**Hand-over note: visit to a packaging plant, end-of-line hall**

The customer stacks sacks and boxes by hand and can no longer staff it. It wants a floor-standing, four-axis palletizing robot arm. It runs its machines itself, with its own fitters, and pays for every repair, so a stopped line worries it more than the price. Aim for the middle of the market. With the sister plants and our dealers I count on 300 a year.

What it has to do:
- Carry 120 kg, gripper included, and keep it level without the operator's help.
- Reach 2.7 m from the column's axis to the gripper's axis. At 1.6 m out, the gripper flange works from 0.3 to 1.7 m above the plinth.
- Stay under pipework 2.7 m above the plinth.
- Swing through 280° in all, and turn the load 180° either way.
- Make 400 cycles an hour, with a 110° swing at 2 m out, and repeat within 0.5 mm.

What it meets:
- Existing plinths with four M24 anchors on 510 x 450 mm.
- Grippers to ISO 9409-1-125-6-M10, fed by a 10 mm air hose and a 12-pole M12 plug.
- 400 V three-phase, 4.5 kW on average.
- Dust and splashes: IP54.
- A fork truck that lifts 1,100 kg at the needed height.

Repairs: motors must come off, and damage from running past the end of travel must be put right, with the robot on its plinth. A weekend without power must not lose the axis positions.

Our side: we machine and assemble. Permanent dies won't pay back at this volume, and we have no heat-treatment furnace.

# The design

## Arm lengths from the pallet and the pipework

The shoulder stands 350 mm in front of the waist axis and 620 mm up. The gripper's axis lies 255 mm beyond the wrist pivot. The controller keeps the two arms 25° to 155° apart, because the push rod's loop would otherwise fold flat.

- Arms of 1,000 and 1,100 mm, opened to 155°, span 2,050 mm and reach 2,050 + 605 = 2,655 mm. That is too short.
- Arms of 1,200 and 1,300 mm span 2,441 mm and reach 3,046 mm.
- The upper arm rises only 15° above level. The highest point, the rod eye over the wrist, is then 620 + 1,200 + 336 + 217 + 56 = 2,429 mm up.

## Where the weight of the drives goes

About 330 kg acts at the elbow, counting the load and the links' shares. With the lower arm near horizontal this takes 330 x 9.81 x 1.2 = 3,900 N m.

| Choice | Taken | Rejected, and why |
|---|---|---|
| Upper arm's drive | At the shoulder, through a 500 mm crank and a push rod | At the elbow: 77 kg of motor and reducer add 77 x 9.81 x 1.2 = 900 N m to axis 2; leaving out the 33 kg push rod saves only about 33 x 9.81 x 0.6 = 190 |
| Level load | Two levelling rods and a triangle on the elbow | A powered wrist hinge: a fifth motor and brake that hold 164 x 9.81 x 0.255 = 410 N m all the time |
| Waist | Hollow reducer with its motor beside it | Motor on the axis: it fills the middle, and the cables must loop round the outside |
| Ends of travel | Stops that yield | Rigid stops: they pass ½ x 2,000 x 2.53² = 6,400 J of swing into the reducer |

A balancer isn't needed. Raising 330 kg by 1 m twice in 9 s averages about 720 W.

## Torque at each axis

| Axis | Needed, N m | Rated / peak, N m | Ratio, speed | Bolted joint holds by friction, N m |
|---|---|---|---|---|
| 1 waist | 3,070 to swing 900 kg m² through 110° in 1.5 s | 3,100 / 7,800 | 136.5, 145°/s | 12,400 |
| 2 lower arm | 3,900 held; 6,700 at full speed in 0.4 s | 4,750 / 12,000 | 171, 110°/s | 14,200 |
| 3 upper arm | 2,250 held; 4,650 likewise | 4,750 / 12,000 | 171, 120°/s | 14,200 |
| 4 flange | 23 for a 600 x 400 mm box, 180° in 1.7 s | 325 / 980 | 57, 400°/s | 1,010 |

Axes 1 to 3 share one rating of servo, 5.5 kW and 35 N m. Axis 4 has 1.5 kW. Each shoulder motor's 50 N m brake holds 50 x 171 = 8,550 N m. The reducers' own bearings carry the links.

The two shoulder drives face each other on one axis, each held in a cheek 50 mm thick. A ball bearing on a flanged journal keeps crank and lower arm concentric as the cheeks flex.

## Rods that never fold flat

A horizontal horn on the wrist would line up with a level upper arm and lose all its leverage. So the horn and the triangle's front eye rise 28.5°, and the rear eye and its anchor rise 30°. The smallest levers are then 106 mm on the upper rod and 161 mm on the lower one. The 410 N m become 3.9 and 2.6 kN.

The push rod works hardest. At 25° its lever is 500 x sin 25° = 211 mm, so rated torque gives 22.5 kN. Its pins are weakest at their 40 mm bearing seats: 22.5 kN x 21.75 mm / 6,283 mm³ = 78 MPa. The 12,000 N m peak makes that 197 MPa, or about 490 with a notch factor of 2.5 at the seat's shoulder, against a yield of 650.

Preloaded taper bearings in all six rod ends leave no play. Elbow and wrist have spherical roller bearings, which follow the aluminium forks as they flex and don't wedge them apart.

## Sand moulds, and bores cut in line

At 300 a year, sand patterns suit the links. They ask for 1.2° of draft and for core holes, which thin covers close. Heat-treated material is bought in that state; only the gears go out, for nitriding.

| Pieces | Material | Process, and what it asks |
|---|---|---|
| Base | Grey iron | Sand cast; feet and reducer seat machined |
| Turntable, crank, push rod, triangle, levelling rods | Ductile iron | Sand cast, bored |
| Lower arm, upper arm, wrist, motor mounts | Aluminium A356, T6 | Sand cast; plain 90 mm bores let each fork be line-bored |
| Pivot, rod and locking pins, triangle stub | 42CrMo4, quenched and tempered | Turned, ground |
| Waist pinion and centre gear | 42CrMo4 | Turned, hobbed, nitrided |
| Crank journal, cable tube, tool flange, sleeves | C45 | Turned |
| Caps, covers, motor adapters | Aluminium 6061-T6 | Turned or milled |
| Core-hole covers | Aluminium 5052 | Laser-cut |
| Connector plate, service cover, harness bracket | Steel S235 | Laser-cut; the bracket is bent |
| Stop pin; stop blocks | S355; soft aluminium 1050 | Turned; sawn |
| Tube guards; cable seal and bushes | Acetal; NBR | Turned; die-cut |

Motors, reducers, bearings, shaft seals, O-rings, plugs and fasteners are bought.

## Cables through the joints

The lines enter a box behind the base and rise through the waist in a tube of 72 mm bore. Between seal and clip, 690 mm of trunk takes the twist: 165° / 0.69 m = 240° a metre, against a rating of 360. Power, encoder and tool cables, the air hose and an earth lead go on inside the arms. They cross elbow and wrist on the pivots' own axes, in slots between the pins. Loops of 88 mm radius or more are over 8 diameters of the 10 mm lines, which need 7.5 in motion.

## Assembly, and what the fitter reaches

1. Bolt the waist reducer under the turntable, lower both onto the base, and screw the carrier from below.
2. Join crank and lower arm on their bearing, lower them between the cheeks, and fit the shoulder drives from outside.
3. Cool the elbow's pivot pins, slide them into the warmed upper arm, and fit bearings and caps from outside.
4. Add the push rod, waist motor, wrist (its pivot pins go in the same way), triangle and levelling rods, then cables and covers.
5. Grease, and zero the axes at their marks.

Motors draw out with their pinions. A shoulder motor takes its brake along, and a loose prop can slip, so a 30 mm pin through each cheek first locks the lower arm upright and the crank level. At 275 and 260 mm from the axis, 3,900 and 2,250 N m load the pins with 14.2 and 8.7 kN, and bend them with 220 MPa at most, a third of their yield. They come loose with the robot, so the model has only their holes. The drives stay locked off while a pin is in. If the motor is dead, sling the arm from the fork truck, release the brake and bring the arm to its pin. The waist's stop pin drops out below the turntable after one screw. Each shoulder stop has a crush block on one M6. The encoders' battery sits on a cover of its own. 

## Check against the brief

| Target | Verdict |
|---|---|
| 120 kg, level | To be tested under load; axis 2 holds it with 3,900 of its 4,750 N m |
| Reach 2.7 m | Met: 3,046 mm |
| Flange 0.3 to 1.7 m up, at 1.6 m out | Met: 0.3 m with the arms 47° apart; 1,878 mm at the top |
| Under 2.7 m | Met: 2,429 mm |
| Swing 280°, load 180° either way | Met: 330° and 300° either way |
| 400 cycles an hour | To be tested; moves planned at 7 s leave 2 s for gripping |
| 0.5 mm; IP54; 4.5 kW average | To be tested |
| 400 V; M24 anchors; gripper flange, air and plug | Met: 400 V motors, ISO 9409-1-125-6-M10, 10 mm hose, 12-pole M12 socket. Open for the anchors: the holes lie on 510 x 450 mm, but at 25 mm allow only 0.5 mm of error each way. They must grow to 28 mm, or the plinths be measured first |
| 1,100 kg | 950 kg estimated; to be weighed |
| Motors and stops changed on the plinth | Met for all four motors, at the shoulder with lower arm and crank pinned, and for the stops of axes 1 to 3. Missed for the angle between the arms, which has no stop: lower arm and crank need yielding stops against each other at both ends, with blocks that a fitter can renew |
| Positions kept without power | Battery-backed encoders: 5.2 Ah at under 1 mA lasts over 5,000 h, a weekend about 70; to be tested |
| Mid-market price | Not costed; needs quotes for castings, reducers and motors |

Weak spots, of which I accept only the first two:
- The waist reducer's screws are reached from below, so changing it means lifting the robot off.
- A pivot pin can be replaced only with liquid nitrogen and a warmed arm.
- The flange joint holds 1,010 N m against a 980 N m peak, so its six screws need their full torque. Those 3% rest on an assumed friction of 0.1, so the drive must also be limited to its rated 325 N m; a box takes 23.
- In an emergency stop the crank journal's flange sees an estimated 5,200 N m and opens at 6,100. That load must be worked out for the worst pose before release.
- At full reach about 9 kN m tilts the waist reducer. Its supplier must confirm that rating.
- Axis 3 can reach below the plinth's top, so the controller must limit it on site.
- Only the controller limits the turn of the flange and, until its stops are in, the angle between the arms. A flange that overruns winds up the gripper's hose and cable, which a fitter can renew at the wrist.

I haven't yet put the stops between lower arm and crank into the model that follows, and they hold up its release. Still to be worked out are a place for them that clears the cable loop between the hubs, and blocks that keep their blow below the 6,100 N m at which the journal's flange opens.

design.py (build123d, millimetres) builds the pieces and their assembly, and ends with product, the parts list, where each made piece names the folder of its shop programs. Its other words: bodies: what moves as one, the first standing still; joins: how the copies of a body hold; joints: a tree, each at 0 in the pose drawn; stops: copies that meet at the end of a range; loops: pins that close a linkage; couples: gears, screws, belts and cables; cables: drawn only; order: each copy with the way it comes from, and how far; show: about six seconds of the product at work; stands: false if it is held, hung or bolted down; mounted: what a wall, door or bench holds; yearly: how many are made in a year; spec: the ratings, loads, sizes and flows of such a product; drives: what moves each axis; tools: tool points with their payload; unit: two parts of one bought reducer or screw; tolerances: datums, sizes and fits that matter, by piece. Part 1 of 5:

FILE: design.py
"""Four-axis palletizing robot, 120 kg: three parallelograms, two opposed shoulder drives, a level wrist."""
import math
from functools import cache
from types import SimpleNamespace as Sizes

from build123d import *


# ---------------------------------------------------------------- axes and links
SHOULDER_X, SHOULDER_Z = -350, 620
LOWER, UPPER, CRANK = 1200, 1300, 500          # between pivots; the tail is as long as the crank
LEAN, RAISE = 7, 13.3
REAR_LINK, REAR_ANGLE = 470, 30                # lower levelling loop: anchor and the triangle's rear eye
FRONT_LINK, FRONT_ANGLE = 455, 28.5            # upper levelling loop: the triangle's front eye and the horn
TOOL_X = -255                                  # axis 4 from the wrist pivot
SWING, LOWER_RANGE, CRANK_RANGE = 165, (-40, 85), (-15, 120)      # axis 1 each way, axis 2 from upright, axis 3 from level


def polar(r, angle):
    return r * math.cos(math.radians(angle)), r * math.sin(math.radians(angle))


def circle_of(r, count, first=0):
    return [polar(r, first + 360 * k / count) for k in range(count)]


REAR_X, REAR_Z = polar(REAR_LINK, REAR_ANGLE)
FRONT_X, FRONT_Z = polar(FRONT_LINK, 180 - FRONT_ANGLE)

# ---------------------------------------------------------------- shop sizes
DRAFT = 1.2                                    # of all sand castings
LEAD = 0.8                                     # lead-in of bores, seats and spigots
SEAT_LEAD, ORING_LEAD, LEAD_ANGLE = 0.6, 1.2, 30      # lead-ins of the seats further down a stepped bore, on the radius
PRESS, SLIP = 0.1, 0.03                        # on the shaft's diameter
BEARING_FIT, RING_PLAY, END_FLOAT = 0.02, 0.02, 1     # inner rings are tight (m5); the ball bearings' outer rings slide into their seats (G6), and float
TOOLING_HOLE = 8                               # large pieces are screwed to the machine's table through these
PITCH = {3: 0.5, 4: 0.7, 5: 0.8, 6: 1, 8: 1.25, 10: 1.5, 12: 1.75, 14: 2, 16: 2}
CORE = {3: 2.5, 4: 3.3, 5: 4.2, 6: 5, 8: 6.8, 10: 8.5, 12: 10.2, 14: 12, 16: 14}
CLEAR = {3: 3.4, 4: 4.5, 5: 5.5, 6: 6.6, 8: 9, 10: 11, 12: 13.5, 14: 15.5, 16: 17.5}
RUN_OUT = 2                                    # pitches drilled beyond a thread
POINT = 0.3                                    # a 118 degree drill's point, in diameters
ORING_CORD, GROOVE_W, GROOVE_DEPTH = 2.5, 3.5, 2
ORING_SUNK = GROOVE_DEPTH - ORING_CORD / 2     # the middle of a ring in a face groove
REAM_STOCK, ZERO_PIN = 0.2, 8                  # on a reamed hole's diameter; the gauge pin that zeroes an axis

# ---------------------------------------------------------------- bought bearings, seals and nuts
BIG = Sizes(bore=60, od=110, t=23.75, b=22, c=19, roller=11.8, rollers=19, angle=15, cage=(104, 5))      # taper roller bearing 30212; cage: the room it needs before the outer ring
PIVOT_BEARING = Sizes(bore=50, od=90, b=23, land=60, race=82, roller=(10, 8.5), rollers=18, angle=9)     # spherical roller bearing 22210 E: it follows its lug, and does not wedge the fork apart
SMALL = Sizes(bore=40, od=80, t=19.75, b=18, c=16, roller=9.4, rollers=17, angle=14, cage=(75, 4))       # taper roller bearing 30208
CRANK_BEARING = Sizes(bore=80, od=125, b=22, ball=13, balls=14)                           # ball bearing 6016-2RS
SUN_BEARING = Sizes(bore=100, od=125, b=13, ball=6.3, balls=24)                           # thin section bearing
SEAL_35, SEAL_50, SEAL_60 = Sizes(d=35, od=52, w=7), Sizes(d=50, od=72, w=8), Sizes(d=60, od=75, w=8)
SEAL_70, SEAL_80, PIVOT_SEAL = Sizes(d=70, od=90, w=10), Sizes(d=80, od=100, w=10), Sizes(d=70, od=PIVOT_BEARING.od, w=10)
HUB_CAP, CRANK_CAP = Sizes(od=130, w=12), Sizes(od=85, w=10)                              # rubber-covered sealing caps
KM8 = Sizes(d=40, pitch=1.5, od=58, h=9, washer=1.25, tab=6, slot=2.5)                    # with tab washer MB8
KM12 = Sizes(d=60, pitch=2, od=80, h=11, washer=1.5, tab=8, slot=2.5)                     # with tab washer MB12
CIRCLIP = Sizes(t=2.5, b=7.4, lug=(6, 8.6), hole=3, gap=9.3, groove=76.5, slot=2.65)      # DIN 471 80 x 2.5
PINION_WASHER = Sizes(bore=13.5, od=44, t=4)                                              # ISO 7094 M12
CASE_WASHER = Sizes(bore=15, od=28, t=2.5)                                                # ISO 7089 M14, 300 HV
SHIM = Sizes(bore=80, od=89.8, t=1)                                                       # chosen at assembly to take up the pair's end play
SCREW_RING = {10: Sizes(d=11, cord=1.5, deep=1.2), 16: Sizes(d=19, cord=2.5, deep=2)}     # O-rings in the joint face, round screws that stand in a grease room
UNION_RING = Sizes(bore=16.2, od=20, t=1.5)                                               # DIN 7603
PLUG_M, PLUG_PITCH, PLUG_L, PLUG_COLLAR, PLUG_THREAD, PLUG_CORE = 14, 1.5, 12, 19, 15, 12.5      # DIN 908 M14x1.5
SPOT_FACE, TAPER_PLUG = (22, 1.5), Sizes(long=10, out=3, key=7)                           # under a plug's collar; DIN 906 M14x1.5 seals in its thread, and needs none

# ---------------------------------------------------------------- bought reducers; z = 0 is the carrier's output face
# their pilots are ground to h7; each seat is gauged, and brought to H7 by the finishing cutter's offset
WAIST_RV = Sizes(out=300, length=156, plate=40, bore=116, body=368, front=15, flange=416, seat=(130, 152), top=170, case_r=196, case_n=16, case_m=14,
                 bolt_r=118, bolt_at=(-24, -8, 8, 24), bolt_m=16, bolt_deep=30, post=(100, 136), crank_r=102, crank_d=34, cam_d=50, spur_d=78, spur=(137, 154), ratio=35.61,
                 dowel=Sizes(d=16, length=40, deep=16, r=85))
SHOULDER_RV = Sizes(out=270, length=98, plate=26, bore=54, body=330, front=13, flange=400, seat=(77, 95), top=102, case_r=185, case_n=16, case_m=14,
                    bolt_r=108, bolt_at=(-29, -14.5, 0, 14.5, 29), bolt_m=16, bolt_deep=0, post=(90, 120), crank_r=71, crank_d=34, cam_d=50, spur_d=96, spur=(2, 14), ratio=171,
                    dowel=Sizes(d=12, length=24, deep=16, r=80))
WRIST_RV = Sizes(out=134, length=72, plate=24, bore=28, body=156, front=5, flange=182, seat=(26, 49), top=70, case_r=84, case_n=16, case_m=6,
                 bolt_r=52, bolt_at=(-20, 20), bolt_m=10, bolt_deep=18, post=(42, 58), crank_r=34, crank_d=16, cam_d=24, spur_d=42, spur=(2, 10), ratio=57,
                 dowel=Sizes(d=8, length=20, deep=10, r=52))
CASE_GROOVE, FACE_GROOVE = 3.5, 14             # O-rings: up the case's pilot, and in from the carrier's diameter
# A carrier is centred by its pilot and driven by friction. Its one dowel, a diamond pin, only clocks it, and is pressed in with its relief along the radius; a shoulder's is met after the pilot has entered
DOWEL_LAND, DOWEL_LEAD, DOWEL_FLANK = 0.2, 0.12, 30       # the head's two lands and its lead-in, in diameters; the angle of its four flanks
DOWEL_FIT, DOWEL_PLAY = 0.015, 0.02            # the shank is over its size by so much (m6), and the head under it (f7)
CARRIER_HEAD = 16                              # counterbore of the shoulder carriers' through bolts

# ---------------------------------------------------------------- bought servo motors; z = 0 is the flange's face, the shaft points to -z
POWER_PLUG, SIGNAL_PLUG = Sizes(d=40, socket=14, h=44, outlet=24), Sizes(d=23, socket=8, h=23, outlet=14)      # angled M40 and M23 plugs
MAIN = dict(frame=176, corner=20, flange=20, body=156, spigot=114.3, pilot=3, bolt_r=100, m=12, shaft=35, reach=79, key=(10, 8, 50), end_m=12,
            cap=((100, 56),), plug=POWER_PLUG, block=(52, 52, 24))
WAIST_MOTOR = Sizes(**MAIN, length=240, stator=(140, 90), brake=36, power_at=(90, 210), signal_at=(270, 152, -28), box_at=180, eye_at=(270, 100, -44), neck=None, heads=[])
SHOULDER_MOTOR = Sizes(**MAIN, length=190, stator=(148, 105), brake=30, power_at=(0, 85), signal_at=(270, 163, -16), box_at=0, eye_at=(270, 76, -38), neck=(55, 97),
                       heads=[(180, 116, -44), (180, 116, -6), (90, 116, -44)])
WRIST_MOTOR = Sizes(frame=130, corner=16, flange=12, body=118, spigot=110, pilot=4, bolt_r=72.5, m=8, shaft=22, reach=55, key=(6, 6, 32), end_m=8, block=None, neck=None, heads=[(270, 67, 6)],
                    stator=(104, 64), brake=26, cap=((110, 24), (100, 11), (82, 30)), plug=SIGNAL_PLUG, length=133, power_at=(90, 32), signal_at=(90, 66), box_at=None, eye_at=None)
SHAFT_LAND = 1.5                               # the shaft's shoulder stands so far before the spigot's face, and keeps the gear off it
CAP_FLUTE, CAP_FOOT, CAP_HEAD = 16, 8, (7, 4)  # the four screws of an encoder's cap stand in flutes

# ---------------------------------------------------------------- end stops, which are met just beyond the controller's range and renewed after an overrun
# Axis 1: a pin of S355 hangs from the turntable and meets a lug on the base. Its neck stays elastic under the drive's 7800 N m and yields at 115 kN: the 6400 J of an overrun
# at full speed bend it by 40 degrees while the axis runs on by 13, with 190 MPa in its socket and 75 in the lug. Its shank stays straight, and drops out below.
# Its tip stands a little below the deck
OVERRUN, WAIST_STOP_R, WAIST_STOP_ANGLE = 2, 255, 175
STOP = Sizes(shank=70, play=0.2, deep=90, collar=(78, 6), cone=(62, 10), neck=50, nose=40, sleeve=39, long=26, head=(44, 3), drop=122, m=16, screw=40, thread=30, washer=86)
STOP_ROOF, STOP_SEAT, STOP_WELL, STOP_BOSS, STOP_NOTCH = 390, 94, 80, (136, 104), 44      # the deck is notched over so many degrees, where the pin bends
STOP_POST, WAIST_LUG, WAIST_LUG_TOP = (246, 0, 112, 84), (66, 64), 292
WAIST_STOP = 180 - math.degrees(math.asin((STOP.neck + WAIST_LUG[1]) / 2 / WAIST_STOP_R))
# Axes 2 and 3: a horn cast on the link carries a block of soft aluminium on each flank, which meets a lug on the cheek. The block bears the drive's 62 kN and yields at 74:
# it takes 1200 J in 10 mm of crush and ends at 160 kN, with 65 MPa at the horn's root and 120 at the lug's. Its screw is reached between hub and cheek
ARM_STOP_R, BLOCK_Y, BLOCK_SPAN = 193, 151, 27                     # the middle of a block, and the angle from horn to lug as they meet
BLOCK = Sizes(long=40, wide=20, high=36, m=6, screw=25, head=(11, 22), thread=14)
STOP_LUG, STOP_LUG_R, STOP_LUG_H, FRONT_LUG = (48, 50), 196, 26, 209      # on the cheeks' inner faces; angles rise from the rear
STOP_HORN, STOP_HORN_TOP, EAR_R = (171, 221), 163, 4
STOP_SPAN = BLOCK_SPAN + OVERRUN
LOWER_STOP, CRANK_STOP = [FRONT_LUG - STOP_SPAN - high for low, high in (LOWER_RANGE, CRANK_RANGE)]
REAR_LUGS = [FRONT_LUG - 2 * STOP_SPAN - (high - low) for low, high in (LOWER_RANGE, CRANK_RANGE)]
# Locking pins hold the lower arm upright and the crank level while a shoulder motor is off. They come loose with the robot, in 42CrMo4, 29.8 thick under a head of 44, 112 long for the lower arm and 130 for the crank:
# 3900 and 2250 N m load them with 14.2 and 8.7 kN, and bend them with 220 MPa at most
LOCK_D, LOWER_LOCK, CRANK_LOCK = 30, (-84, 262), (260, 0)          # the holes, from the shoulder axis
LOCK_FACE, LOCK_DEEP = -160, 60                # of the lower arm's boss, which ends just inside the cheek

# ---------------------------------------------------------------- base
FOOT_L, FOOT_W, FOOT_T, FOOT_HOLLOW, FOOT_PAD = 606, 544, 42, 20, 5
CONE_R, CONE_TOP, CONE_BLEND, COLLAR_R, COLLAR_TOP, WELL_R = 270, 205, 16, 205, 263, 190
WAIST_Z, FLOOR_T, RECESS = 150, 28, 6          # the waist carrier's face, sunk in the base's floor
ANCHORS = [(x, y) for x in (-255, 255) for y in (-225, 225)]      # for M24 anchors
ANCHOR_D, DOWEL_D = 25, 12
DOWELS = [(x, y) for x in (-190, 190) for y in (-240, 240)]
BOX_X, BOX_W, BOX_Z, BOX_WALL = (290, 406), 340, (14, 226), 18
BOX_NECK_W, BOX_NECK_TOP, BOX_LEAN = 150, 176, 4
DRAIN_ANGLE, DRAIN_AT, DRAIN_WAY, DRAIN_HOLE = 120, (246, 138), 150, (8, 14)      # grease drain of axis 1
TUBE_D, TUBE_BORE, TUBE_SEAT, TUBE_TOP = SEAL_80.d, 72, 20, 394   # cable tube
GUARD = Sizes(bore=62, seat=74, deep=7, flange=(82, 4))           # plastic rings that keep the harness off both its ends
WELL_DRAINS, WELL_DRAIN_D = circle_of(172, 3, 60), 12             # let splash water out of the reducer's well, 9 below its seal
WAIST_ZERO, ZERO_DEEP = polar(234, WAIST_STOP_ANGLE - 180), 16    # the hole for the gauge pin of axis 1, in the stop's lug
# u runs along y, v up from the box's middle; the connector plate and all on it
GASKET_T, GASKET_GAP, SPACER, PANEL_T = 5, 3.5, (6.4, 10), 4      # the plate is screwed down on spacers, and squeezes the foam by 30%
BOX_MID = sum(BOX_Z) / 2
PANEL_SCREWS = [(u, v) for u in (-110, 0, 110) for v in (-96, 96)] + [(-158, 0), (158, 0)]
SOCKETS, SOCKET_CUT, SOCKET_HOLES = [(-5, -15), (-75, -15)], (36, 112), (32, 130)      # heavy-duty bulkhead housing, size 24B
AIR_AT, AIR_D, AIR_HOLE = (-122, -45), 16, 16.5
BAR_AT, EARTH_BAR = (-45, 68), Sizes(long=100, wide=12, t=8, holes=84, ways=6, pitch=11, way=4.5, head=(6, 3))      # one screw terminal for each protective conductor
# battery and board are on a cover of their own, which comes off without the connector plate
SERVICE_AT, SERVICE_COVER, SERVICE_WINDOW, SERVICE_HOLES = (85, 0), (124, 164, 14), (86, 126, 6), (105, 124)
BOARD_AT, BOARD, BOARD_CORNER, BOARD_HOLES, STANDOFF, STANDOFF_AF = (0, 33), (70, 50, 1.6), 2, (60, 40), 15, 5.5
BOARD_IN, BOARD_OUT, HEADER_PITCH = (0, 16), (-12, -14), 2.5      # JST XH headers: two ways for the battery, three for the encoders, so that the leads can't be swapped
BATTERY_AT, BATTERY, BATTERY_HOLES = (0, -40), (58, 34, 18), 70
EARTH_STUD, BOARD_STUD, BATTERY_STUD, STUD_FLANGE, EARTH_NUT = (6, 25), (3, 8), (3, 10), 1, 5.2      # welded to the insides of plate and cover, so that no hole passes them

# ---------------------------------------------------------------- harness
# a trunk rises through axis 1; five of its lines go on to the wrist as a bundle. Each line's diameter, and its place in the trunk
POWER_D, WRIST_POWER_D, SIGNAL_D, HOSE_D, EARTH_D = 14, 10, 7, 10, 4
TRUNK_D, BUNDLE_D = 40, 22
BUNDLE_X = (BUNDLE_D - TRUNK_D) / 2
LINES = {"power 1": (POWER_D, *polar(13, -7)), "power 2": (POWER_D, *polar(13, -73)), "power 3": (POWER_D, *polar(13, 73)),
         "encoder 1": (SIGNAL_D, *polar(16.5, 33)), "encoder 2": (SIGNAL_D, *polar(16.5, -113)), "encoder 3": (SIGNAL_D, *polar(16.5, 113)),
         "power 4": (WRIST_POWER_D, BUNDLE_X, 5), "hose": (HOSE_D, BUNDLE_X, -5), "encoder 4": (SIGNAL_D, BUNDLE_X + 7, 0), "tool": (SIGNAL_D, BUNDLE_X - 7, 0), "earth": (EARTH_D, BUNDLE_X - 7, 5.5)}
TUNNEL_Z, TUNNEL_H, CABLE_SEAL_X, CABLE_SEAL_T, SPREAD = 76, 88, 272, 8, 1.8      # the lines pass the seal singly, spread so many times
SEAL_GROOVE, SQUEEZE = 2.5, 1.2                # seal and bushes sit in cast grooves
CLIP = Sizes(w=15, t=1, liner=1.8, bend=1.5, m=6, hole=6.4, wide=17.4, legs=2.2)
LARGE_CLIP, SMALL_CLIP = Sizes(d=TRUNK_D, screw=29.5, end=37, run=12.3, arc=310), Sizes(d=BUNDLE_D, screw=20.5, end=28, run=8.8, arc=299)
BRACKET_T, BRACKET_X, BRACKET_ROOT, BRACKET_FOOT = 5, (-150, 8), 80, 52
BRACKET_Y, CLIP_Z = -TRUNK_D / 2 - CLIP.liner - CLIP.t, 510       # its face, and the height of its clip
CLIP_AXIS = BUNDLE_D / 2 + CLIP.liner + CLIP.t                    # the bundle's middle above a small clip's seat
LOOP_Y, LOOP_FOOT, LOOP_HEAD = 62, (-118, 424, 45), (-12, 166, 165)      # the shoulder loop's plane; x, z and heading of its clips on the turntable and on the lower arm
BRACKET_SCREWS = [(BRACKET_X[0] + x, BRACKET_Y - 38) for x in (15, BRACKET_ROOT - 15)]
DECK_CLIP = (20, 200)                          # for the two cables of axis 3
LOWER_CLIP_Y, UPPER_CLIP_Y, CLIP_SHIFT = (14, 52), 42, 6.5      # faces of the bosses in the arms; the bundle lies so far off the middle of a core hole
ELBOW_CLIP, WRIST_CLIP, FINGER = (-20, 175, 125), (118, 230), (24, 20)      # x, z and heading of the clip above the elbow; distance and heading of the wrist's, and the section of what carries it
BASE_EARTHS, EARTH_WASHER, EARTH_BESIDE = [(-25, 150), (25, 150)], (6.4, 11, 0.7), 17      # in the arms, two earth screws flank the screw of a clip
DECK_EARTHS, WRIST_EARTH = [(-105, -2), (-105, 22)], (-153, -10, -132)
TOOL_SOCKET = Sizes(at=(-108, -88), m=16, pitch=1.5, tail=15, flange=(20, 4), mate=12, core=8.4, deep=9)      # M12 A-coded, IEC 61076-2-101

# ---------------------------------------------------------------- turntable
DECK_R, DECK_Z, DECK_POCKET, DOME_Z, TUBE_BOSS_Z = 245, (296, 360), 348, 372, 388
CHEEK_IN, CHEEK_OUT, CHEEK_R, SILL_Z, CRADLE_Z = 166, 216, 229, 432, 386
CHEEK_REAR, HEEL_R = -56, 34
CARRIER_Y = 125                                # output faces of both shoulder reducers
HUB_R, HUB_FACE = 168, 135
MODULE, PINION_TEETH, GEAR_TEETH, BACKLASH = 2.5, 24, 92, 0.06
GEAR_Z, GEAR_W, GEAR_ROOM, PINION_ROOM = 326, 24, 250, 76
GEAR_BOLTS, GEAR_HOLES, SUN_FLANGE, SUN_BORE = circle_of(69, 6), circle_of(95, 3, 30), 160, 86
WAIST_MOTOR_ANGLE, WAIST_PAD_Z, WAIST_ADAPTER_T = -65, 382, 30
WAIST_MOTOR_XY = polar(MODULE * (PINION_TEETH + GEAR_TEETH) / 2, WAIST_MOTOR_ANGLE)
DECK_PADS, DECK_PAD_Y, DECK_PAD_Z = (-149, 90), -270, 321         # take the fork brackets that the robot is lifted by
CHEEK_PAD = (214, -212)                        # from the shoulder axis, as are the next
# depths of the tapped holes
THREAD = Sizes(panel=14, waist_case=31, waist_motor=18, shoulder_case=25, shoulder_motor=18, carrier=31, buffer=22, cover=15, cap=20, stub=24, triangle=18, wrist_case=14, wrist_motor=18, pad=12, flange=18, clip=12, bracket=18, puller=24, journal=22)
CABLE_HOLES = [(212, -128, 24), (236, -72, 16)]                   # in the near cheek
DECK_HOLES = [polar(228, a) for a in (-15, 40, 146, 204)]
DECK_PLUG_XY = (60, 85)                        # grease inlet
MOUNT_R, MOUNT_T, MOUNT_RING, MOUNT_SEAT = 204, 14, (145, 162, 28), (136, 113, 32)
MOUNT_SPIGOT = SHOULDER_RV.top - SHOULDER_RV.seat[1] + 1
MOUNT_PLUGS, MOUNT_HOLES = [(-103, 66), (103, -66)], circle_of(SHOULDER_RV.case_r, 8)

# ---------------------------------------------------------------- the six rod ends; z = 0 is the face of the eye that holds the pin
EYE_R, EYE_W, EYE_GAP = 55, 62, 3
PIN_SHANK_L, PIN_SEAT, PIN_COLLAR_L, PIN_CAVITY, PIN_FILLET = 30, 34, 15, 46, 0.8
LEVEL_PIN = Sizes(shank=36, fit=-SLIP, m=12, screw=35, thread=25, washer=44)
PUSH_PIN = Sizes(shank=50, fit=0.06, m=16, screw=40, thread=30, washer=62)
ROD_SLEEVE, ROD_LIP = 4, 3
WASHER_T, WASHER_SPIGOT = 10, 3
COVER_T, COVER_SCREWS = 12, circle_of(47, 6, 30)
EYE_TOP = EYE_GAP + EYE_W
ROD_RINGS = (PIN_COLLAR_L + SMALL.t, PIN_COLLAR_L + SMALL.t + ROD_SLEEVE)      # backs of the two outer rings
ROD_NUT_Z = ROD_RINGS[1] + SMALL.t
EYE_BORE = [(SMALL.od, EYE_TOP - ROD_RINGS[0] + SMALL.c), (SEAL_60.od, EYE_W - ROD_LIP, SEAT_LEAD), (SEAL_60.d + 4, EYE_W)]
PUSH_ROD_Y, ANCHOR_Y, HORN_Y = 15, 250, 148   # faces of the eyes that hold pins
FIXED_EYE_W = 64
TRIANGLE_Y = HORN_Y + EYE_TOP + EYE_GAP        # near face of the triangle's plate

# ---------------------------------------------------------------- elbow and wrist pivots, alike, as distances from the arm's middle
# both lugs of a fork have one plain bore, which is line-bored; a stepped drift presses each seal to its depth
ARM_HALF, LUG_IN, LUG_SEAL, LUG_BEARING, LUG_OUT = 70, 82, 86, 102, 135
PIVOT_D, PIVOT_IN, PIVOT_COLLAR, PIVOT_STEP = SEAL_70.d, 19, 78, LUG_BEARING - 2      # the seal's land ends short of the bearing's cage
PIVOT_PIN_LIMITS, PIVOT_SEAT_LIMITS = [0, 0.013], [-0.019, 0]      # a pin is held by its fit alone: grades 5 and 6, both on the tight side
PIVOT_FIT, PULLER = 0.1, 16                    # a pin from liquid nitrogen slides by hand into an eye at 70 degrees C; it is drawn by the thread in its end
CAP_D, CAP_T, CAP_SCREWS, STUB_SCREWS = 156, 10, circle_of(66, 4), circle_of(66, 8, 22.5)
LUG_BORE = [(PIVOT_BEARING.od, LUG_OUT - LUG_IN)]
ELBOW_R, ELBOW_OUT, ELBOW_RECESS, ELBOW_COVER_T = 92, 186, 160, 4
STUB_FLANGE_T, TRIANGLE_HUB, TRIANGLE_HUB_R, STUB_SHOULDER, TRIANGLE_SLEEVE = 18, (190, 280), 81, 206, 20
TRIANGLE_RINGS = (STUB_SHOULDER + BIG.t, STUB_SHOULDER + BIG.t + TRIANGLE_SLEEVE)
TRIANGLE_NUT_Y, TRIANGLE_CAP_T = TRIANGLE_RINGS[1] + BIG.t, 14
TRIANGLE_BORE = [(BIG.od, TRIANGLE_HUB[1] - TRIANGLE_RINGS[0] + BIG.c), (BIG.cage[0], TRIANGLE_HUB[1] - STUB_SHOULDER + 1),
                 (SEAL_70.od, TRIANGLE_HUB[1] - TRIANGLE_HUB[0] - ROD_LIP, SEAT_LEAD), (SEAL_70.d + 4, TRIANGLE_HUB[1] - TRIANGLE_HUB[0])]

# ---------------------------------------------------------------- arms and rods
LOWER_WALL, LOWER_PARTING, LOWER_NECK, LOWER_HALF, FORK_HALF, FORK_FLOOR = 16, -45, 25, 92, 120, 1030
LOWER_FRONT, LOWER_BACK, HUB_FAR, HUB_WEB, BEAM_FOOT = -123, 79, -35, -86, 76
HUB_RIBS, HUB_RIB_T, HUB_RIB_FOOT, HUB_RIB_IN = (-110, 110), 32, -20, 4      # carry the beam's overhanging far wall down to the hub's web
LOWER_DISCS, LOWER_DISC_D = [(-22, 336 + 242 * k) for k in range(3)], 100
LOWER_PORT, LOWER_DRAIN = (-60, 179), (90, 99)        # cable entry and water drain in the far face
BUFFER_PAD, BUFFER_PITCH = (-155, 691), 52
FORK_WINDOW, FORK_BEAD = (-12, 104, 120), (18, 12)    # x, length and width of the bundle's way out; width and height of the round bead on its rim
LOWER_MARK, UPPER_MARK, NOTCH = (237, -146), (19, 112, 13), (4, 2)      # zero marks: z and y; x, z and turn; width and depth of their milled notches
CHEEK_NOTCH, LOWER_NOTCH, UPPER_NOTCH = 24, 28, 38
LOWER_CORE_HOLE, LOWER_HOLES = 66, [(x, z + 38) for x, z in LOWER_DISCS]
UPPER_WALL, ARM_EYE_R, PORT_D, PORT_FLAT = 12, 61, 52, 52
ARM_SLOT, BUSH_BACK = 17, 50                              # the bundle passes both pivots through their axes, in slots of the eyes
ELBOW_WAY, ELBOW_FLARE, FLARE_R = 28, (48, 68), 20        # the elbow's slot widens to this half width between these heights, above the seats of the pins
UPPER_DISCS, UPPER_DISC_D = [(-1000, 12), (-716, 50), (-431, 99)], 84
TAIL_DISC, TAIL_TAPER, TAIL_NEAR = (263, 140), (180, 345), -38
HATCH_AT, HATCH = (12, 185), (198, 88, 20)
HATCH_PADS, HATCH_PAD_Y = [(HATCH_AT[0] + x, HATCH_AT[1] - 2) for x in (-138, 131)], -ARM_HALF - 17
UPPER_CORE_HOLE, UPPER_HOLES = 54, [(x + 31, z) for x, z in UPPER_DISCS] + [(HATCH_AT[0] + 86, HATCH_AT[1])]
TOP_PADS = [(-959, 106, 8), (-537, 181, 11), (10, 294, 6), (256, 268, -12)]      # x, z, slope
DISC_T, DISC_LAND, CORE_SHIFT = 2, 9, 8        # covers over the core holes; the holes, off centre to leave a land for the tooling holes
CRANK_FACE, CRANK_PARTING, JOURNAL_SEAT = 85, 100, 26
# the journal ties the two hubs together: its spigot is pressed into the crank and its flange screwed to it, and a circlip on its nose holds the bearing
JOURNAL, JOURNAL_SCREWS = Sizes(bore=56, body=90, flange=140, t=16, fillet=1.2, nose=9, m=10, screw=35), circle_of(60, 8, 22.5)
JOURNAL_BACK, CIRCLIP_Y = CRANK_FACE - JOURNAL.t, HUB_FAR - CRANK_BEARING.b
CRANK_ROOT, CRANK_TIP = (160, 87, 124), (430, 74, 112)      # the arm's two faces at the disc and at the eye
# grease outlets: each hub's leaves the spur gear room of a crankshaft, so that grease from the motor's side passes the whole reducer
CRANK_PLUG_ANGLE, LOWER_PLUG_ANGLE, LOWER_PLUG_Y, HUB_DRAIN_R, HUB_WAY, HUB_DRAIN_D, WRIST_WAY = 143, 240, -104, 100, 76, 8, 56
CRANK_CARRIER_TURN = CRANK_PLUG_ANGLE - 120
CRANK_HOLES = [(215, -42), (215, 42), (395, 0)]
CRANK_ZERO = 225                               # the gauge pin of axis 3 passes the far cheek into the level crank
PUSH_FRONT, PUSH_BACK, PUSH_BOSS_R = 72, 169, 46
PUSH_HOLES = [(85, 25), (85, LOWER - 25)]
ROD_W, ROD_WEB, ROD_FLANGE, LOWER_ROD_DEPTH, UPPER_ROD_DEPTH, ROD_HOLE = 50, 10, 9, 62, 72, 88
TRIANGLE_HOLES = [(-290, 200), (260, 190), (110, 105)]

# ---------------------------------------------------------------- wrist
WRIST_FLOOR, WRIST_WALL, WRIST_BOSS_R, HORN_R = (-153, -108), 106, 79, 51
HORN_BACK = 120                                # the far plate is thicker under the horn
FORK_TIE = [(-28, -75, 8), (-40, -90, 10), (4, -75, 6)]      # x, z and radius of the corners of the bar that joins both plates under the arm's eye
WRIST_SEAT, WRIST_PAD, WRIST_ADAPTER_T, WRIST_ROOM = -163, -106, 23, 60
WRIST_CARRIER_Z = WRIST_SEAT - WRIST_RV.seat[1]
WRIST_BORE = [(WRIST_RV.body, 25), (120, 43), (WRIST_ROOM, WRIST_PAD - WRIST_SEAT)]
WRIST_PLUG_Z, WRIST_AIR, WRIST_HOLES, WRIST_PAD_PITCH = -130, (-158, -72), [(-172, -70), (-172, 66)], 29
# tool face: ISO 9409-1-125-6-M10
FLANGE_D, FLANGE_T, TOOL_PILOT, TOOL_R, TOOL_TURN = 160, 42, (80, 10), 62.5, 5      # the pattern is turned to keep its holes clear of the carrier's screws
TOOL_HOLES, TOOL_DOWEL = circle_of(TOOL_R, 6, TOOL_TURN), polar(TOOL_R, TOOL_TURN - 30)
FLANGE_HEAD, FLANGE_PILOT, PLUG_WELL = (18, 18), 4, (20, 3.5)
FLANGE_TURN = 150 + TOOL_TURN                  # at zero the tool's dowel hole lies in front, in the arm's plane
WRIST_ZERO, FLANGE_ZERO_Z, ZERO_HOLE = (110, -153), -20, (6, 8)      # a two-pin gauge lines up a hole in the flange's rim with one in the wrist's lug


# ================================================================ shapes that many pieces share
def eye(x, z, r):
    """A circle that an outline wraps."""
    return x, z, r, "eye"


def outline(*points):
    """An anticlockwise outline through corners (x, z, radius) and round eyes, tangent throughout."""
    radius = [p[2] if len(p) == 4 else 0 for p in points]
    spots, n, runs = [Vector(p[0], p[1]) for p in points], len(points), []
    for i in range(n):
        a, b = spots[i], spots[(i + 1) % n]
        turn = math.atan2(b.Y - a.Y, b.X - a.X) - math.acos((radius[i] - radius[(i + 1) % n]) / (b - a).length)
        out = Vector(math.cos(turn), math.sin(turn))
        runs.append((a + out * radius[i], b + out * radius[(i + 1) % n]))
    arcs = []
    for i, p in enumerate(points):
        come, go = [(b - a).normalized() for a, b in (runs[i - 1], runs[i])]
        if radius[i]:
            arcs.append(Edge.make_tangent_arc(runs[i - 1][1], come, runs[i][0]))
        else:
            back = p[2] * math.tan(math.acos(come.dot(go)) / 2)
            arcs.append(Edge.make_tangent_arc(spots[i] - come * back, come, spots[i] + go * back))
    return Face(Wire([e for i, arc in enumerate(arcs) for e in (arc, Edge.make_line(arc @ 1, arcs[(i + 1) % n] @ 0))]))


def disc(x, z, r):
    return Face(Wire.make_circle(r, Plane((x, z, 0))))


def oblong(x, z, w, h, r, turn=0):
    return outline(*[(a * w / 2, b * h / 2, r) for a, b in ((-1, -1), (1, -1), (1, 1), (-1, 1))]).rotate(Axis.Z, turn).translate((x, z))


def side(x, y, z, out):
    """A frame on a side face: its z points along out * Y."""
    return Plane((x, y, z), x_dir=(1, 0, 0), z_dir=(0, out, 0)).location


def rim(part, way):
    """The edges between the faces that look along way and the walls round them."""
    caps = [f for f in part.faces() if abs(f.normal_at().dot(way)) > 0.8]
    walls = {e for f in part.faces() if f not in caps for e in f.edges()}
    return [e for f in caps for e in f.edges() if e in walls]


def slab(face, y0, y1, parting, edge=0, plan=None, draft=DRAFT):
    """A side outline drawn from y0 to y1 with draft from the parting, trimmed to a plan, its edges rounded."""
    with BuildPart() as body:
        for y in {y0, y1} - {parting}:
            extrude(Plane.XZ.offset(-parting) * face, abs(y - parting), dir=(0, y - parting, 0), taper=draft)
        if plan:
            extrude(plan, 2000, both=True, mode=Mode.INTERSECT)
        if edge:
            edges = rim(body.part, Vector(0, 1, 0))
            fillet([e for e in edges if parting not in (y0, y1) or abs(e.center().Y - parting) > 0.01], edge)
    return body.part


def pad(face, height, edge=0, draft=3):
    """A drafted pad that stands on z = 0."""
    with BuildPart() as body:
        extrude(face, height, dir=(0, 0, 1), taper=draft)
        if edge:
            fillet(body.edges().group_by(Axis.Z)[-1], edge)
    return body.part


def half_section(profile):
    """(diameter, z) corners, with a chamfer as a third number, as (radius, z) points."""
    spots, points = [Vector(p[0] / 2, p[1]) for p in profile], []
    for i, p in enumerate(profile):
        ends = (spots[i - 1], spots[(i + 1) % len(spots)])
        points += [spots[i] + (end - spots[i]).normalized() * p[2] for end in ends] if len(p) == 3 else [spots[i]]
    return [(p.X, p.Y) for p in points]


def turned(*profile):
    """A round body about Z from the corners of its half section."""
    with BuildPart() as body:
        with BuildSketch(Plane.XZ):
            Polygon(*half_section(profile), align=None)
        revolve(axis=Axis.Z)
    return body.part


def ring(bore, od, z0, z1):
    return turned((bore, z0), (od, z0), (od, z1), (bore, z1))


def sector(inner, outer, z0, z1, at, span):
    """Part of a ring between two radii, centred on an angle."""
    with BuildPart() as body:
        with BuildSketch(Plane.XZ.rotated((0, 0, at - span / 2))):
            Polygon((inner, z0), (outer, z0), (outer, z1), (inner, z1), align=None)
        revolve(axis=Axis.Z, revolution_arc=span)
    return body.part


def bore(steps, lead=LEAD):
    """The room of a stepped bore, (diameter, depth) from its mouth at z = 0 downward; a third number is the lead-in of a seat further in."""
    d, top = steps[0]
    corners = [(0, 0), (d + 2 * lead, 0), (d, -lead), (d, -top)]
    for d, depth, *taper in steps[1:]:
        corners += [(d + 2 * sum(taper), -top), (d, -top - lead_length(sum(taper))), (d, -depth)]
        top = depth
    return turned(*dict.fromkeys(corners), (0, -top))


def lead_length(lead):
    return lead / math.tan(math.radians(LEAD_ANGLE))


def drilled(d, depth):
    return turned((0, 0), (d, 0), (d, -depth), (0, -depth - POINT * d))


def reamed(d, depth):
    core = d - REAM_STOCK
    return turned((0, 0), (d, 0), (d, -depth), (core, -depth), (core, -depth - 2), (0, -depth - 2 - POINT * core))


def ring_seat(m):
    """Diameter and depth of the counterbore for the O-ring round a screw."""
    return SCREW_RING[m].d + 2 * SCREW_RING[m].cord, SCREW_RING[m].deep


def notch(length):
    """The room of a zero mark's notch, along y and below z = 0; length lies between the middles of its round ends."""
    with BuildPart() as room:
        with BuildSketch():
            SlotCenterToCenter(length, NOTCH[0], rotation=90)
        extrude(amount=-NOTCH[1])
    return room.part


def tapped(m, depth, point=POINT):
    """The room of a blind tapped hole below z = 0."""
    floor = depth + RUN_OUT * PITCH[m]
    return turned((0, 0), (m, 0), (m, -depth), (CORE[m], -depth), (CORE[m], -floor), (0, -floor - point * CORE[m]))


def grease_way(depth):
    """A screw plug's thread, and the drilled way under it."""
    return turned((0, 0), (PLUG_M, 0), (PLUG_M, -PLUG_THREAD), (PLUG_CORE, -PLUG_THREAD), (PLUG_CORE, -depth), (0, -depth - POINT * PLUG_CORE))


def cut(room, frame, spots=((0, 0),)):
    """Takes a room out of the piece that is being built, at each spot of a frame."""
    add([frame * Pos(*spot) * room for spot in spots], mode=Mode.SUBTRACT)


def face_groove(d):
    """The room of an O-ring of bore d in a face, below z = 0."""
    return ring(d - 0.5, d - 0.5 + 2 * GROOVE_W, -GROOVE_DEPTH, 0)


def pair(pitch):
    return [(-pitch / 2, 0), (pitch / 2, 0)]


def corners_of(w, h):
    return [(a * w / 2, b * h / 2) for a in (-1, 1) for b in (-1, 1)]


def case_holes(rv):
    return circle_of(rv.case_r, rv.case_n, 180 / rv.case_n)


def carrier_holes(rv):
    return [polar(rv.bolt_r, post + a) for post in (60, 180, 300) for a in rv.bolt_at]


def dowel_holes(rv):
    return [polar(rv.dowel.r, 60)]


def motor_holes(motor):
    return circle_of(motor.bolt_r, 4, 45)


def rod_eye(frame):
    """The bore and cover threads of an eye that holds bearings."""
    cut(bore(EYE_BORE), frame * Pos(0, 0, EYE_TOP))
    cut(tapped(6, THREAD.cover), frame * Pos(0, 0, EYE_TOP), COVER_SCREWS)


def pin_eye(frame, width, pin=LEVEL_PIN):
    """The seat of a rod pin, and the cavity for its washer in a wide eye."""
    cut(bore([(pin.shank, PIN_SEAT)]), frame)
    if width > PIN_SEAT:
        cut(bore([(PIN_CAVITY, width - PIN_SEAT)]), frame * Pos(0, 0, -width) * Rot(180, 0, 0))


def carrier_face(frame):
    """The threads and dowel hole for a shoulder carrier; flat floors keep the hub's back shut."""
    cut(tapped(SHOULDER_RV.bolt_m, THREAD.carrier, point=0), frame, carrier_holes(SHOULDER_RV))
    cut(reamed(SHOULDER_RV.dowel.d, SHOULDER_RV.dowel.deep), frame, dowel_holes(SHOULDER_RV))


def cap_seat(cap):
    return cap.od, cap.w + 1


def block_seats(angle, out):
    """Frames of a horn's two flanks, about the shoulder axis: z points at the lug that each meets, x outward along that lug."""
    lean = math.tan(math.radians(DRAFT))
    back = STOP_LUG[1] / 2 - (CHEEK_IN - BLOCK_Y) * lean + BLOCK.high
    return [Rot(0, -angle - way * BLOCK_SPAN, 0) * Plane((ARM_STOP_R, out * BLOCK_Y, -way * back), x_dir=(1, 0, 0), z_dir=(0, out * lean, way)).location for way in (1, -1)]


def horn_corners(angle):
    """A horn's four corners on the hub's face, anticlockwise from the inside."""
    back = STOP_LUG[1] / 2 - (CHEEK_IN - HUB_FACE) * math.tan(math.radians(DRAFT)) + BLOCK.high
    half = lambda r: r * math.tan(math.radians(BLOCK_SPAN)) - back / math.cos(math.radians(BLOCK_SPAN))
    spots = [Vector(r, way * half(r)).rotate(Axis.Z, angle) for way, radii in ((-1, STOP_HORN), (1, STOP_HORN[::-1])) for r in radii]
    return [(p.X, p.Y) for p in spots]


def stop_horn(angle, out):
    return slab(outline(*[(x, z, 3) for x, z in horn_corners(angle)]), *sorted((out * HUB_FACE, out * STOP_HORN_TOP)), out * HUB_FACE)


def horn_ear(angle, y0, y1, parting):
    """Carries a horn on the hub's rim."""
    return slab(outline(eye(0, 0, HUB_R - 40), *[eye(x, z, EAR_R) for x, z in horn_corners(angle)[1:3]]), y0, y1, parting)


def bush_groove():
    return ring(0, PORT_D + 2 * SEAL_GROOVE, 0, CABLE_SEAL_T)


def cover_seat(face):
    """The cast recess of a bonded cover, below z = 0."""
    return Pos(0, 0, -DISC_T) * pad(face, DISC_T + 1, draft=-45)


# ================================================================ frames of the joints, each in its own casting
WAIST_SEAT = Pos(0, 0, WAIST_Z + WAIST_RV.seat[1]) * Rot(180, 0, 0)
WAIST_PAD = Pos(*WAIST_MOTOR_XY, WAIST_PAD_Z) * Rot(0, 0, WAIST_MOTOR_ANGLE + 90)
SUN_BEARING_Z = GEAR_Z + GEAR_W + 5
WAIST_BORE = [(d, z - DECK_Z[0], *lead) for d, z, *lead in (
    (WAIST_RV.flange + 4, WAIST_Z + WAIST_RV.seat[1]), (WAIST_RV.body, WAIST_Z + WAIST_RV.top + 2, ORING_LEAD), (GEAR_ROOM, SUN_BEARING_Z - 1),
    (SUN_BEARING.od + RING_PLAY, SUN_BEARING_Z + SUN_BEARING.b + END_FLOAT, SEAT_LEAD), (118, SUN_BEARING_Z + 16), (SEAL_80.od, TUBE_BOSS_Z - 5, SEAT_LEAD), (TUBE_D + 4, TUBE_BOSS_Z))]
CHEEK_BORE = [(SHOULDER_RV.flange + 2, CHEEK_OUT - CARRIER_Y - SHOULDER_RV.seat[0]), (SHOULDER_RV.body, CHEEK_OUT - CHEEK_IN, ORING_LEAD)]
PINION_DEEP = WAIST_PAD_Z - WAIST_Z - WAIST_RV.top - 2
BASE_PLUG = Rot(0, 0, DRAIN_ANGLE) * Pos(DRAIN_AT[0], 0, DRAIN_AT[1]) * Rot(0, 90 - DRAFT, 0)
BASE_DRAIN = Pos(*polar(WAIST_RV.crank_r, DRAIN_ANGLE), WAIST_Z)
PANEL_FACE = Plane((BOX_X[1], 0, BOX_MID), x_dir=(0, 1, 0), z_dir=(1, 0, 0)).location
ANCHOR_END = side(SHOULDER_X + REAR_X, ANCHOR_Y, SHOULDER_Z + REAR_Z, 1)
CRANK_END = side(CRANK, PUSH_ROD_Y + PIN_SEAT, 0, 1)
TAIL_END = side(CRANK, PUSH_ROD_Y, 0, -1)
LOWER_CARRIER, CRANK_CARRIER = side(0, -CARRIER_Y, 0, -1), side(0, CARRIER_Y, 0, 1) * Rot(0, 0, CRANK_CARRIER_TURN)
CRANK_PLUG = Rot(0, CRANK_PLUG_ANGLE, 0) * Plane((HUB_R + 2, CRANK_PARTING, 0), z_dir=(1, 0, 0)).location
LOWER_PLUG = Rot(0, -LOWER_PLUG_ANGLE, 0) * Plane((HUB_R - 1, LOWER_PLUG_Y, 0), z_dir=(1, 0, 0)).location
CRANK_DRAIN, LOWER_GREASE = Rot(0, CRANK_PLUG_ANGLE, 0) * side(HUB_DRAIN_R, CARRIER_Y, 0, 1), LOWER_CARRIER * Pos(*polar(HUB_DRAIN_R, LOWER_PLUG_ANGLE))
DECK_PLUG = Pos(*DECK_PLUG_XY, DOME_Z - SPOT_FACE[1])
WRIST_UNDER, WRIST_PLUG = Pos(TOOL_X, 0, WRIST_SEAT) * Rot(180, 0, 0), side(TOOL_X, -WRIST_WALL - 3, WRIST_PLUG_Z, -1)
WRIST_UNION = side(WRIST_AIR[0], WRIST_WALL, WRIST_AIR[1], 1)
TAIL_SLOPE = math.degrees(math.atan2(ARM_HALF + TAIL_NEAR, TAIL_TAPER[1] - TAIL_TAPER[0]))
TAIL_SEAT = Pos(TAIL_DISC[0], -ARM_HALF + (TAIL_DISC[0] - TAIL_TAPER[0]) * math.tan(math.radians(TAIL_SLOPE)), TAIL_DISC[1]) * Rot(0, 0, TAIL_SLOPE) * side(0, 0, 0, -1)
BUFFER_FACE = Plane((BUFFER_PAD[0], 0, BUFFER_PAD[1]), x_dir=(0, 1, 0), z_dir=(-1, 0, 0)).location
WRIST_PADS = [side(-129, -WRIST_WALL - 9, -99, -1) * Rot(0, 0, 90), side(-403, LUG_IN - 11, 141, -1) * Rot(0, 0, 90)]
TURNTABLE_PADS = [*[(side(x, y, DECK_PAD_Z, out), 32, 10) for y, out in ((DECK_PAD_Y, -1), (ANCHOR_Y, 1)) for x in DECK_PADS],
                  (side(SHOULDER_X + CHEEK_PAD[0], -CHEEK_OUT - 10, SHOULDER_Z + CHEEK_PAD[1], -1), 26, 6)]

WRIST_SOCKET = side(TOOL_SOCKET.at[0], WRIST_WALL, TOOL_SOCKET.at[1], 1)
# stops and zero marks
BASE_LUG_AT, STOP_AT = Rot(0, 0, WAIST_STOP_ANGLE - 180), Pos(*polar(WAIST_STOP_R, WAIST_STOP_ANGLE), STOP_ROOF)
STOP_MOUTH, STOP_TOP = STOP_AT * Pos(0, 0, DECK_Z[0] - STOP_ROOF) * Rot(180, 0, 0), STOP_AT * Pos(0, 0, STOP_SEAT)
STOP_BORE = [(STOP_WELL, STOP_ROOF - DECK_Z[0]), (STOP.shank, STOP_ROOF - DECK_Z[0] + STOP_SEAT, SEAT_LEAD)]
LOWER_BLOCKS, CRANK_BLOCKS = block_seats(LOWER_STOP, -1), block_seats(CRANK_STOP, 1)
CHEEK_MARK_AT, LOWER_MARK_AT = Pos(SHOULDER_X, -CHEEK_IN - 15, SHOULDER_Z + CHEEK_R + 4), side(0, LOWER_MARK[1], LOWER_MARK[0] + 6, -1)
UPPER_MARK_AT = side(UPPER_MARK[0], -ARM_HALF - 8, UPPER_MARK[1], -1) * Rot(0, 0, UPPER_MARK[2])
WRIST_ZERO_AT = Pos(TOOL_X - WRIST_ZERO[0], 0, WRIST_ZERO[1]) * Rot(0, -90, 0)
FLANGE_ZERO_AT = Rot(0, 0, -FLANGE_TURN) * Pos(-FLANGE_D / 2, 0, FLANGE_ZERO_Z) * Rot(0, -90, 0)
# bushes, clips and earth points; a clip's line runs along its y, a terminal points along its x
LOWER_BUSH = side(LOWER_PORT[0], LOWER_NECK - (LOWER_WALL - CABLE_SEAL_T) / 2, LOWER_PORT[1], -1)
UPPER_BUSH = Pos(BUSH_BACK - UPPER, 0, 0) * Rot(0, 90, 0)
TRUNK_CLIP_AT, DECK_CLIP_AT = side(0, BRACKET_Y, CLIP_Z, 1) * Rot(0, 0, 180), Pos(*DECK_CLIP, CRADLE_Z)
LOOP_CLIP_AT = Pos(LOOP_FOOT[0], LOOP_Y, LOOP_FOOT[1]) * Rot(0, -LOOP_FOOT[2], 0) * Rot(0, 0, 90) * Pos(0, 0, -CLIP_AXIS)
HUB_CLIP = side(LOOP_HEAD[0], LOOP_Y - CLIP_AXIS, LOOP_HEAD[1], 1) * Rot(0, 0, 90 - LOOP_HEAD[2])
WRIST_CLIP_AT = Rot(0, -WRIST_CLIP[1], 0) * Pos(WRIST_CLIP[0], 0, 0) * Rot(0, 0, -90) * Pos(0, 0, -CLIP_AXIS)
LOWER_CLIPS = [side(x + CLIP_SHIFT, y, z - CORE_SHIFT, -1) * Rot(0, 0, 180) for (x, z), y in zip(LOWER_DISCS, LOWER_CLIP_Y)]
UPPER_CLIPS = [side(ELBOW_CLIP[0], UPPER_CLIP_Y, ELBOW_CLIP[1], -1) * Rot(0, 0, ELBOW_CLIP[2] + 90), *[side(x - CORE_SHIFT, UPPER_CLIP_Y, z + CLIP_SHIFT, -1) * Rot(0, 0, -90) for x, z in UPPER_DISCS[:0:-1]]]
CLIP_SCREW = [(SMALL_CLIP.screw, 0)]
BASE_EARTHS_AT = [Plane((BOX_X[0] + BOX_WALL, y, z), x_dir=(0, 0, -y), z_dir=(1, 0, 0)).location for y, z in BASE_EARTHS]
LOWER_EARTHS, UPPER_EARTHS = [[clip * Pos(SMALL_CLIP.screw, EARTH_BESIDE * way) * Rot(0, 0, 90 * way) for way in (1, -1)] for clip in (LOWER_CLIPS[0], UPPER_CLIPS[1])]
DECK_EARTHS_AT = [Pos(x, y, CRADLE_Z) * Rot(0, 0, 180) for x, y in DECK_EARTHS]
WRIST_EARTH_AT = Pos(*WRIST_EARTH) * Rot(0, 90, 0) * Rot(0, 0, 90)


# ================================================================ castings
def box_section(inset):
    """The connector box seen from the rear, about its middle."""
    u, v = BOX_W / 2 - inset, (BOX_Z[1] - BOX_Z[0]) / 2 - inset
    return outline((-u, -v, 26 - inset), (u, -v, 26 - inset), (u - BOX_LEAN, v, 48 - inset), (BOX_LEAN - u, v, 48 - inset))


def foot_outline():
    x, y, h = FOOT_L / 2, FOOT_W / 2, FOOT_HOLLOW
    return outline((-x, -y, 32), (x, -y, 32), (x, y, 32), (-x, y, 32), (-x, y - 100, 200), (-x + h, 60, 300), (-x + h, -60, 300), (-x, -y + 100, 200))


@cache
def base_skin():
    with BuildPart() as skin:
        add(turned((0, FOOT_PAD), (FOOT_L + FOOT_W, FOOT_PAD), (FOOT_L + FOOT_W, FOOT_T), (2 * CONE_R, FOOT_T), (2 * COLLAR_R + 3, CONE_TOP), (2 * COLLAR_R, COLLAR_TOP), (0, COLLAR_TOP)))
        fillet(edges().filter_by(GeomType.CIRCLE).filter_by(lambda e: abs(e.radius - CONE_R) < 0.1), CONE_BLEND)
        add(Pos(0, 0, FOOT_T) * pad(foot_outline(), COLLAR_TOP, draft=DRAFT), mode=Mode.INTERSECT)
        extrude(Pos(0, 0, FOOT_T) * foot_outline(), FOOT_T - FOOT_PAD, dir=(0, 0, -1), taper=DRAFT)
        add([Pos(0, 0, FOOT_PAD) * Rot(180, 0, 0) * pad(oblong(x, y, 76, 76, 26), FOOT_PAD) for x, y in ANCHORS])
        add(Pos(0, 0, FOOT_T) * pad(oblong(240, 0, 200, BOX_NECK_W, 20), BOX_NECK_TOP - FOOT_T, 14, DRAFT))
        add(BASE_LUG_AT * Pos(0, 0, FOOT_T) * pad(oblong(*STOP_POST, 10), COLLAR_TOP - FOOT_T, draft=DRAFT))
        add(BASE_LUG_AT * Pos(0, 0, COLLAR_TOP) * pad(oblong(WAIST_STOP_R, 0, *WAIST_LUG, 8), WAIST_LUG_TOP - COLLAR_TOP, 2, DRAFT))
        rib = DRAIN_AT[0] + (DRAIN_AT[1] - FOOT_T) * math.tan(math.radians(DRAFT))
        add(Rot(0, 0, DRAIN_ANGLE) * Pos(0, 0, FOOT_T) * pad(oblong(rib - 20, 0, 40, 40, 6), DRAIN_AT[1] + 16 - FOOT_T, draft=DRAFT))
        with BuildPart():
            extrude(PANEL_FACE * box_section(0), BOX_X[1] - BOX_X[0], dir=(-1, 0, 0))
            split(bisect_by=Plane((BOX_X[0], 0, 0), z_dir=(math.cos(math.radians(DRAFT)), 0, -math.sin(math.radians(DRAFT)))))
            fillet(faces().sort_by(Axis.X)[0].edges(), 10)
        add(turned((0, WAIST_Z + RECESS), (2 * WELL_R - 6, WAIST_Z + RECESS), (2 * WELL_R - 4, WAIST_Z + RECESS + 4), (2 * WELL_R, COLLAR_TOP), (0, COLLAR_TOP)), mode=Mode.SUBTRACT)
    return skin.part


def tunnel(more=0):
    return oblong(0, 0, BOX_NECK_W - 2 * BOX_WALL + 2 * more, TUNNEL_H + 2 * more, 14 + more)


@cache
def base_room():
    """The hollow under the floor, the cable tunnel and the inside of the box."""
    roof = WAIST_Z - FLOOR_T
    with BuildPart() as room:
        add(turned((0, -1), (2 * WELL_R + 46, -1), (2 * WELL_R + 44, roof - 20), (2 * WELL_R + 10, roof), (0, roof)))
        extrude(Plane.YZ.offset(150) * Pos(0, TUNNEL_Z) * tunnel(), 180, dir=(1, 0, 0))
        extrude(Plane.YZ.offset(CABLE_SEAL_X) * Pos(0, TUNNEL_Z) * tunnel(SEAL_GROOVE), CABLE_SEAL_T, dir=(1, 0, 0))
        extrude(PANEL_FACE * box_section(BOX_WALL + 2), BOX_X[1] - BOX_X[0] - BOX_WALL, dir=(-1, 0, 0))
    return room.part


def make_base():
    with BuildPart() as base:
        add(base_skin())
        add(base_room(), mode=Mode.SUBTRACT)
        cut(bore([(WAIST_RV.out, RECESS)]), Pos(0, 0, WAIST_Z + RECESS))
        cut(bore([(TUBE_D, TUBE_SEAT), (GUARD.seat, FLOOR_T)]), Pos(0, 0, WAIST_Z))
        cut(drilled(CLEAR[WAIST_RV.bolt_m], FLOOR_T), Pos(0, 0, WAIST_Z), carrier_holes(WAIST_RV))
        cut(bore([ring_seat(WAIST_RV.bolt_m)], 0), Pos(0, 0, WAIST_Z), carrier_holes(WAIST_RV))
        cut(reamed(WAIST_RV.dowel.d, WAIST_RV.dowel.deep), Pos(0, 0, WAIST_Z), dowel_holes(WAIST_RV))
        cut(drilled(WELL_DRAIN_D, RECESS + FLOOR_T), Pos(0, 0, WAIST_Z + RECESS), WELL_DRAINS)
        cut(reamed(ZERO_PIN, ZERO_DEEP), Pos(*WAIST_ZERO, WAIST_LUG_TOP))
        for frame in BASE_EARTHS_AT:
            cut(tapped(CLIP.m, THREAD.clip), frame)
        cut(drilled(ANCHOR_D, FOOT_T), Pos(0, 0, FOOT_T), ANCHORS)
        cut(drilled(DOWEL_D, FOOT_T), Pos(0, 0, FOOT_T), DOWELS)
        cut(tapped(6, THREAD.panel), PANEL_FACE, PANEL_SCREWS)
        cut(grease_way(DRAIN_WAY), BASE_PLUG)
        cut(drilled(*DRAIN_HOLE), BASE_DRAIN)
    return base.part


def cheek_outline():
    front = SHOULDER_X - CHEEK_R
    return outline((front, SILL_Z, 22), (-305, DECK_Z[1] - 5, 200), (CHEEK_REAR, DECK_Z[1] - 5, 11), (CHEEK_REAR, 500, 80), eye(SHOULDER_X, SHOULDER_Z, CHEEK_R))


@cache
def cradle_block():
    return slab(cheek_outline(), -CHEEK_OUT, CHEEK_OUT, 0, 5)


@cache
def cradle_room():
    """The space between the cheeks."""
    return slab(outline((-640, SILL_Z + 48, 30), (-320, CRADLE_Z, 200), (60, CRADLE_Z, 30), (60, 900, 30), (-640, 900, 30)), -CHEEK_IN, CHEEK_IN, 0, 22, draft=0)
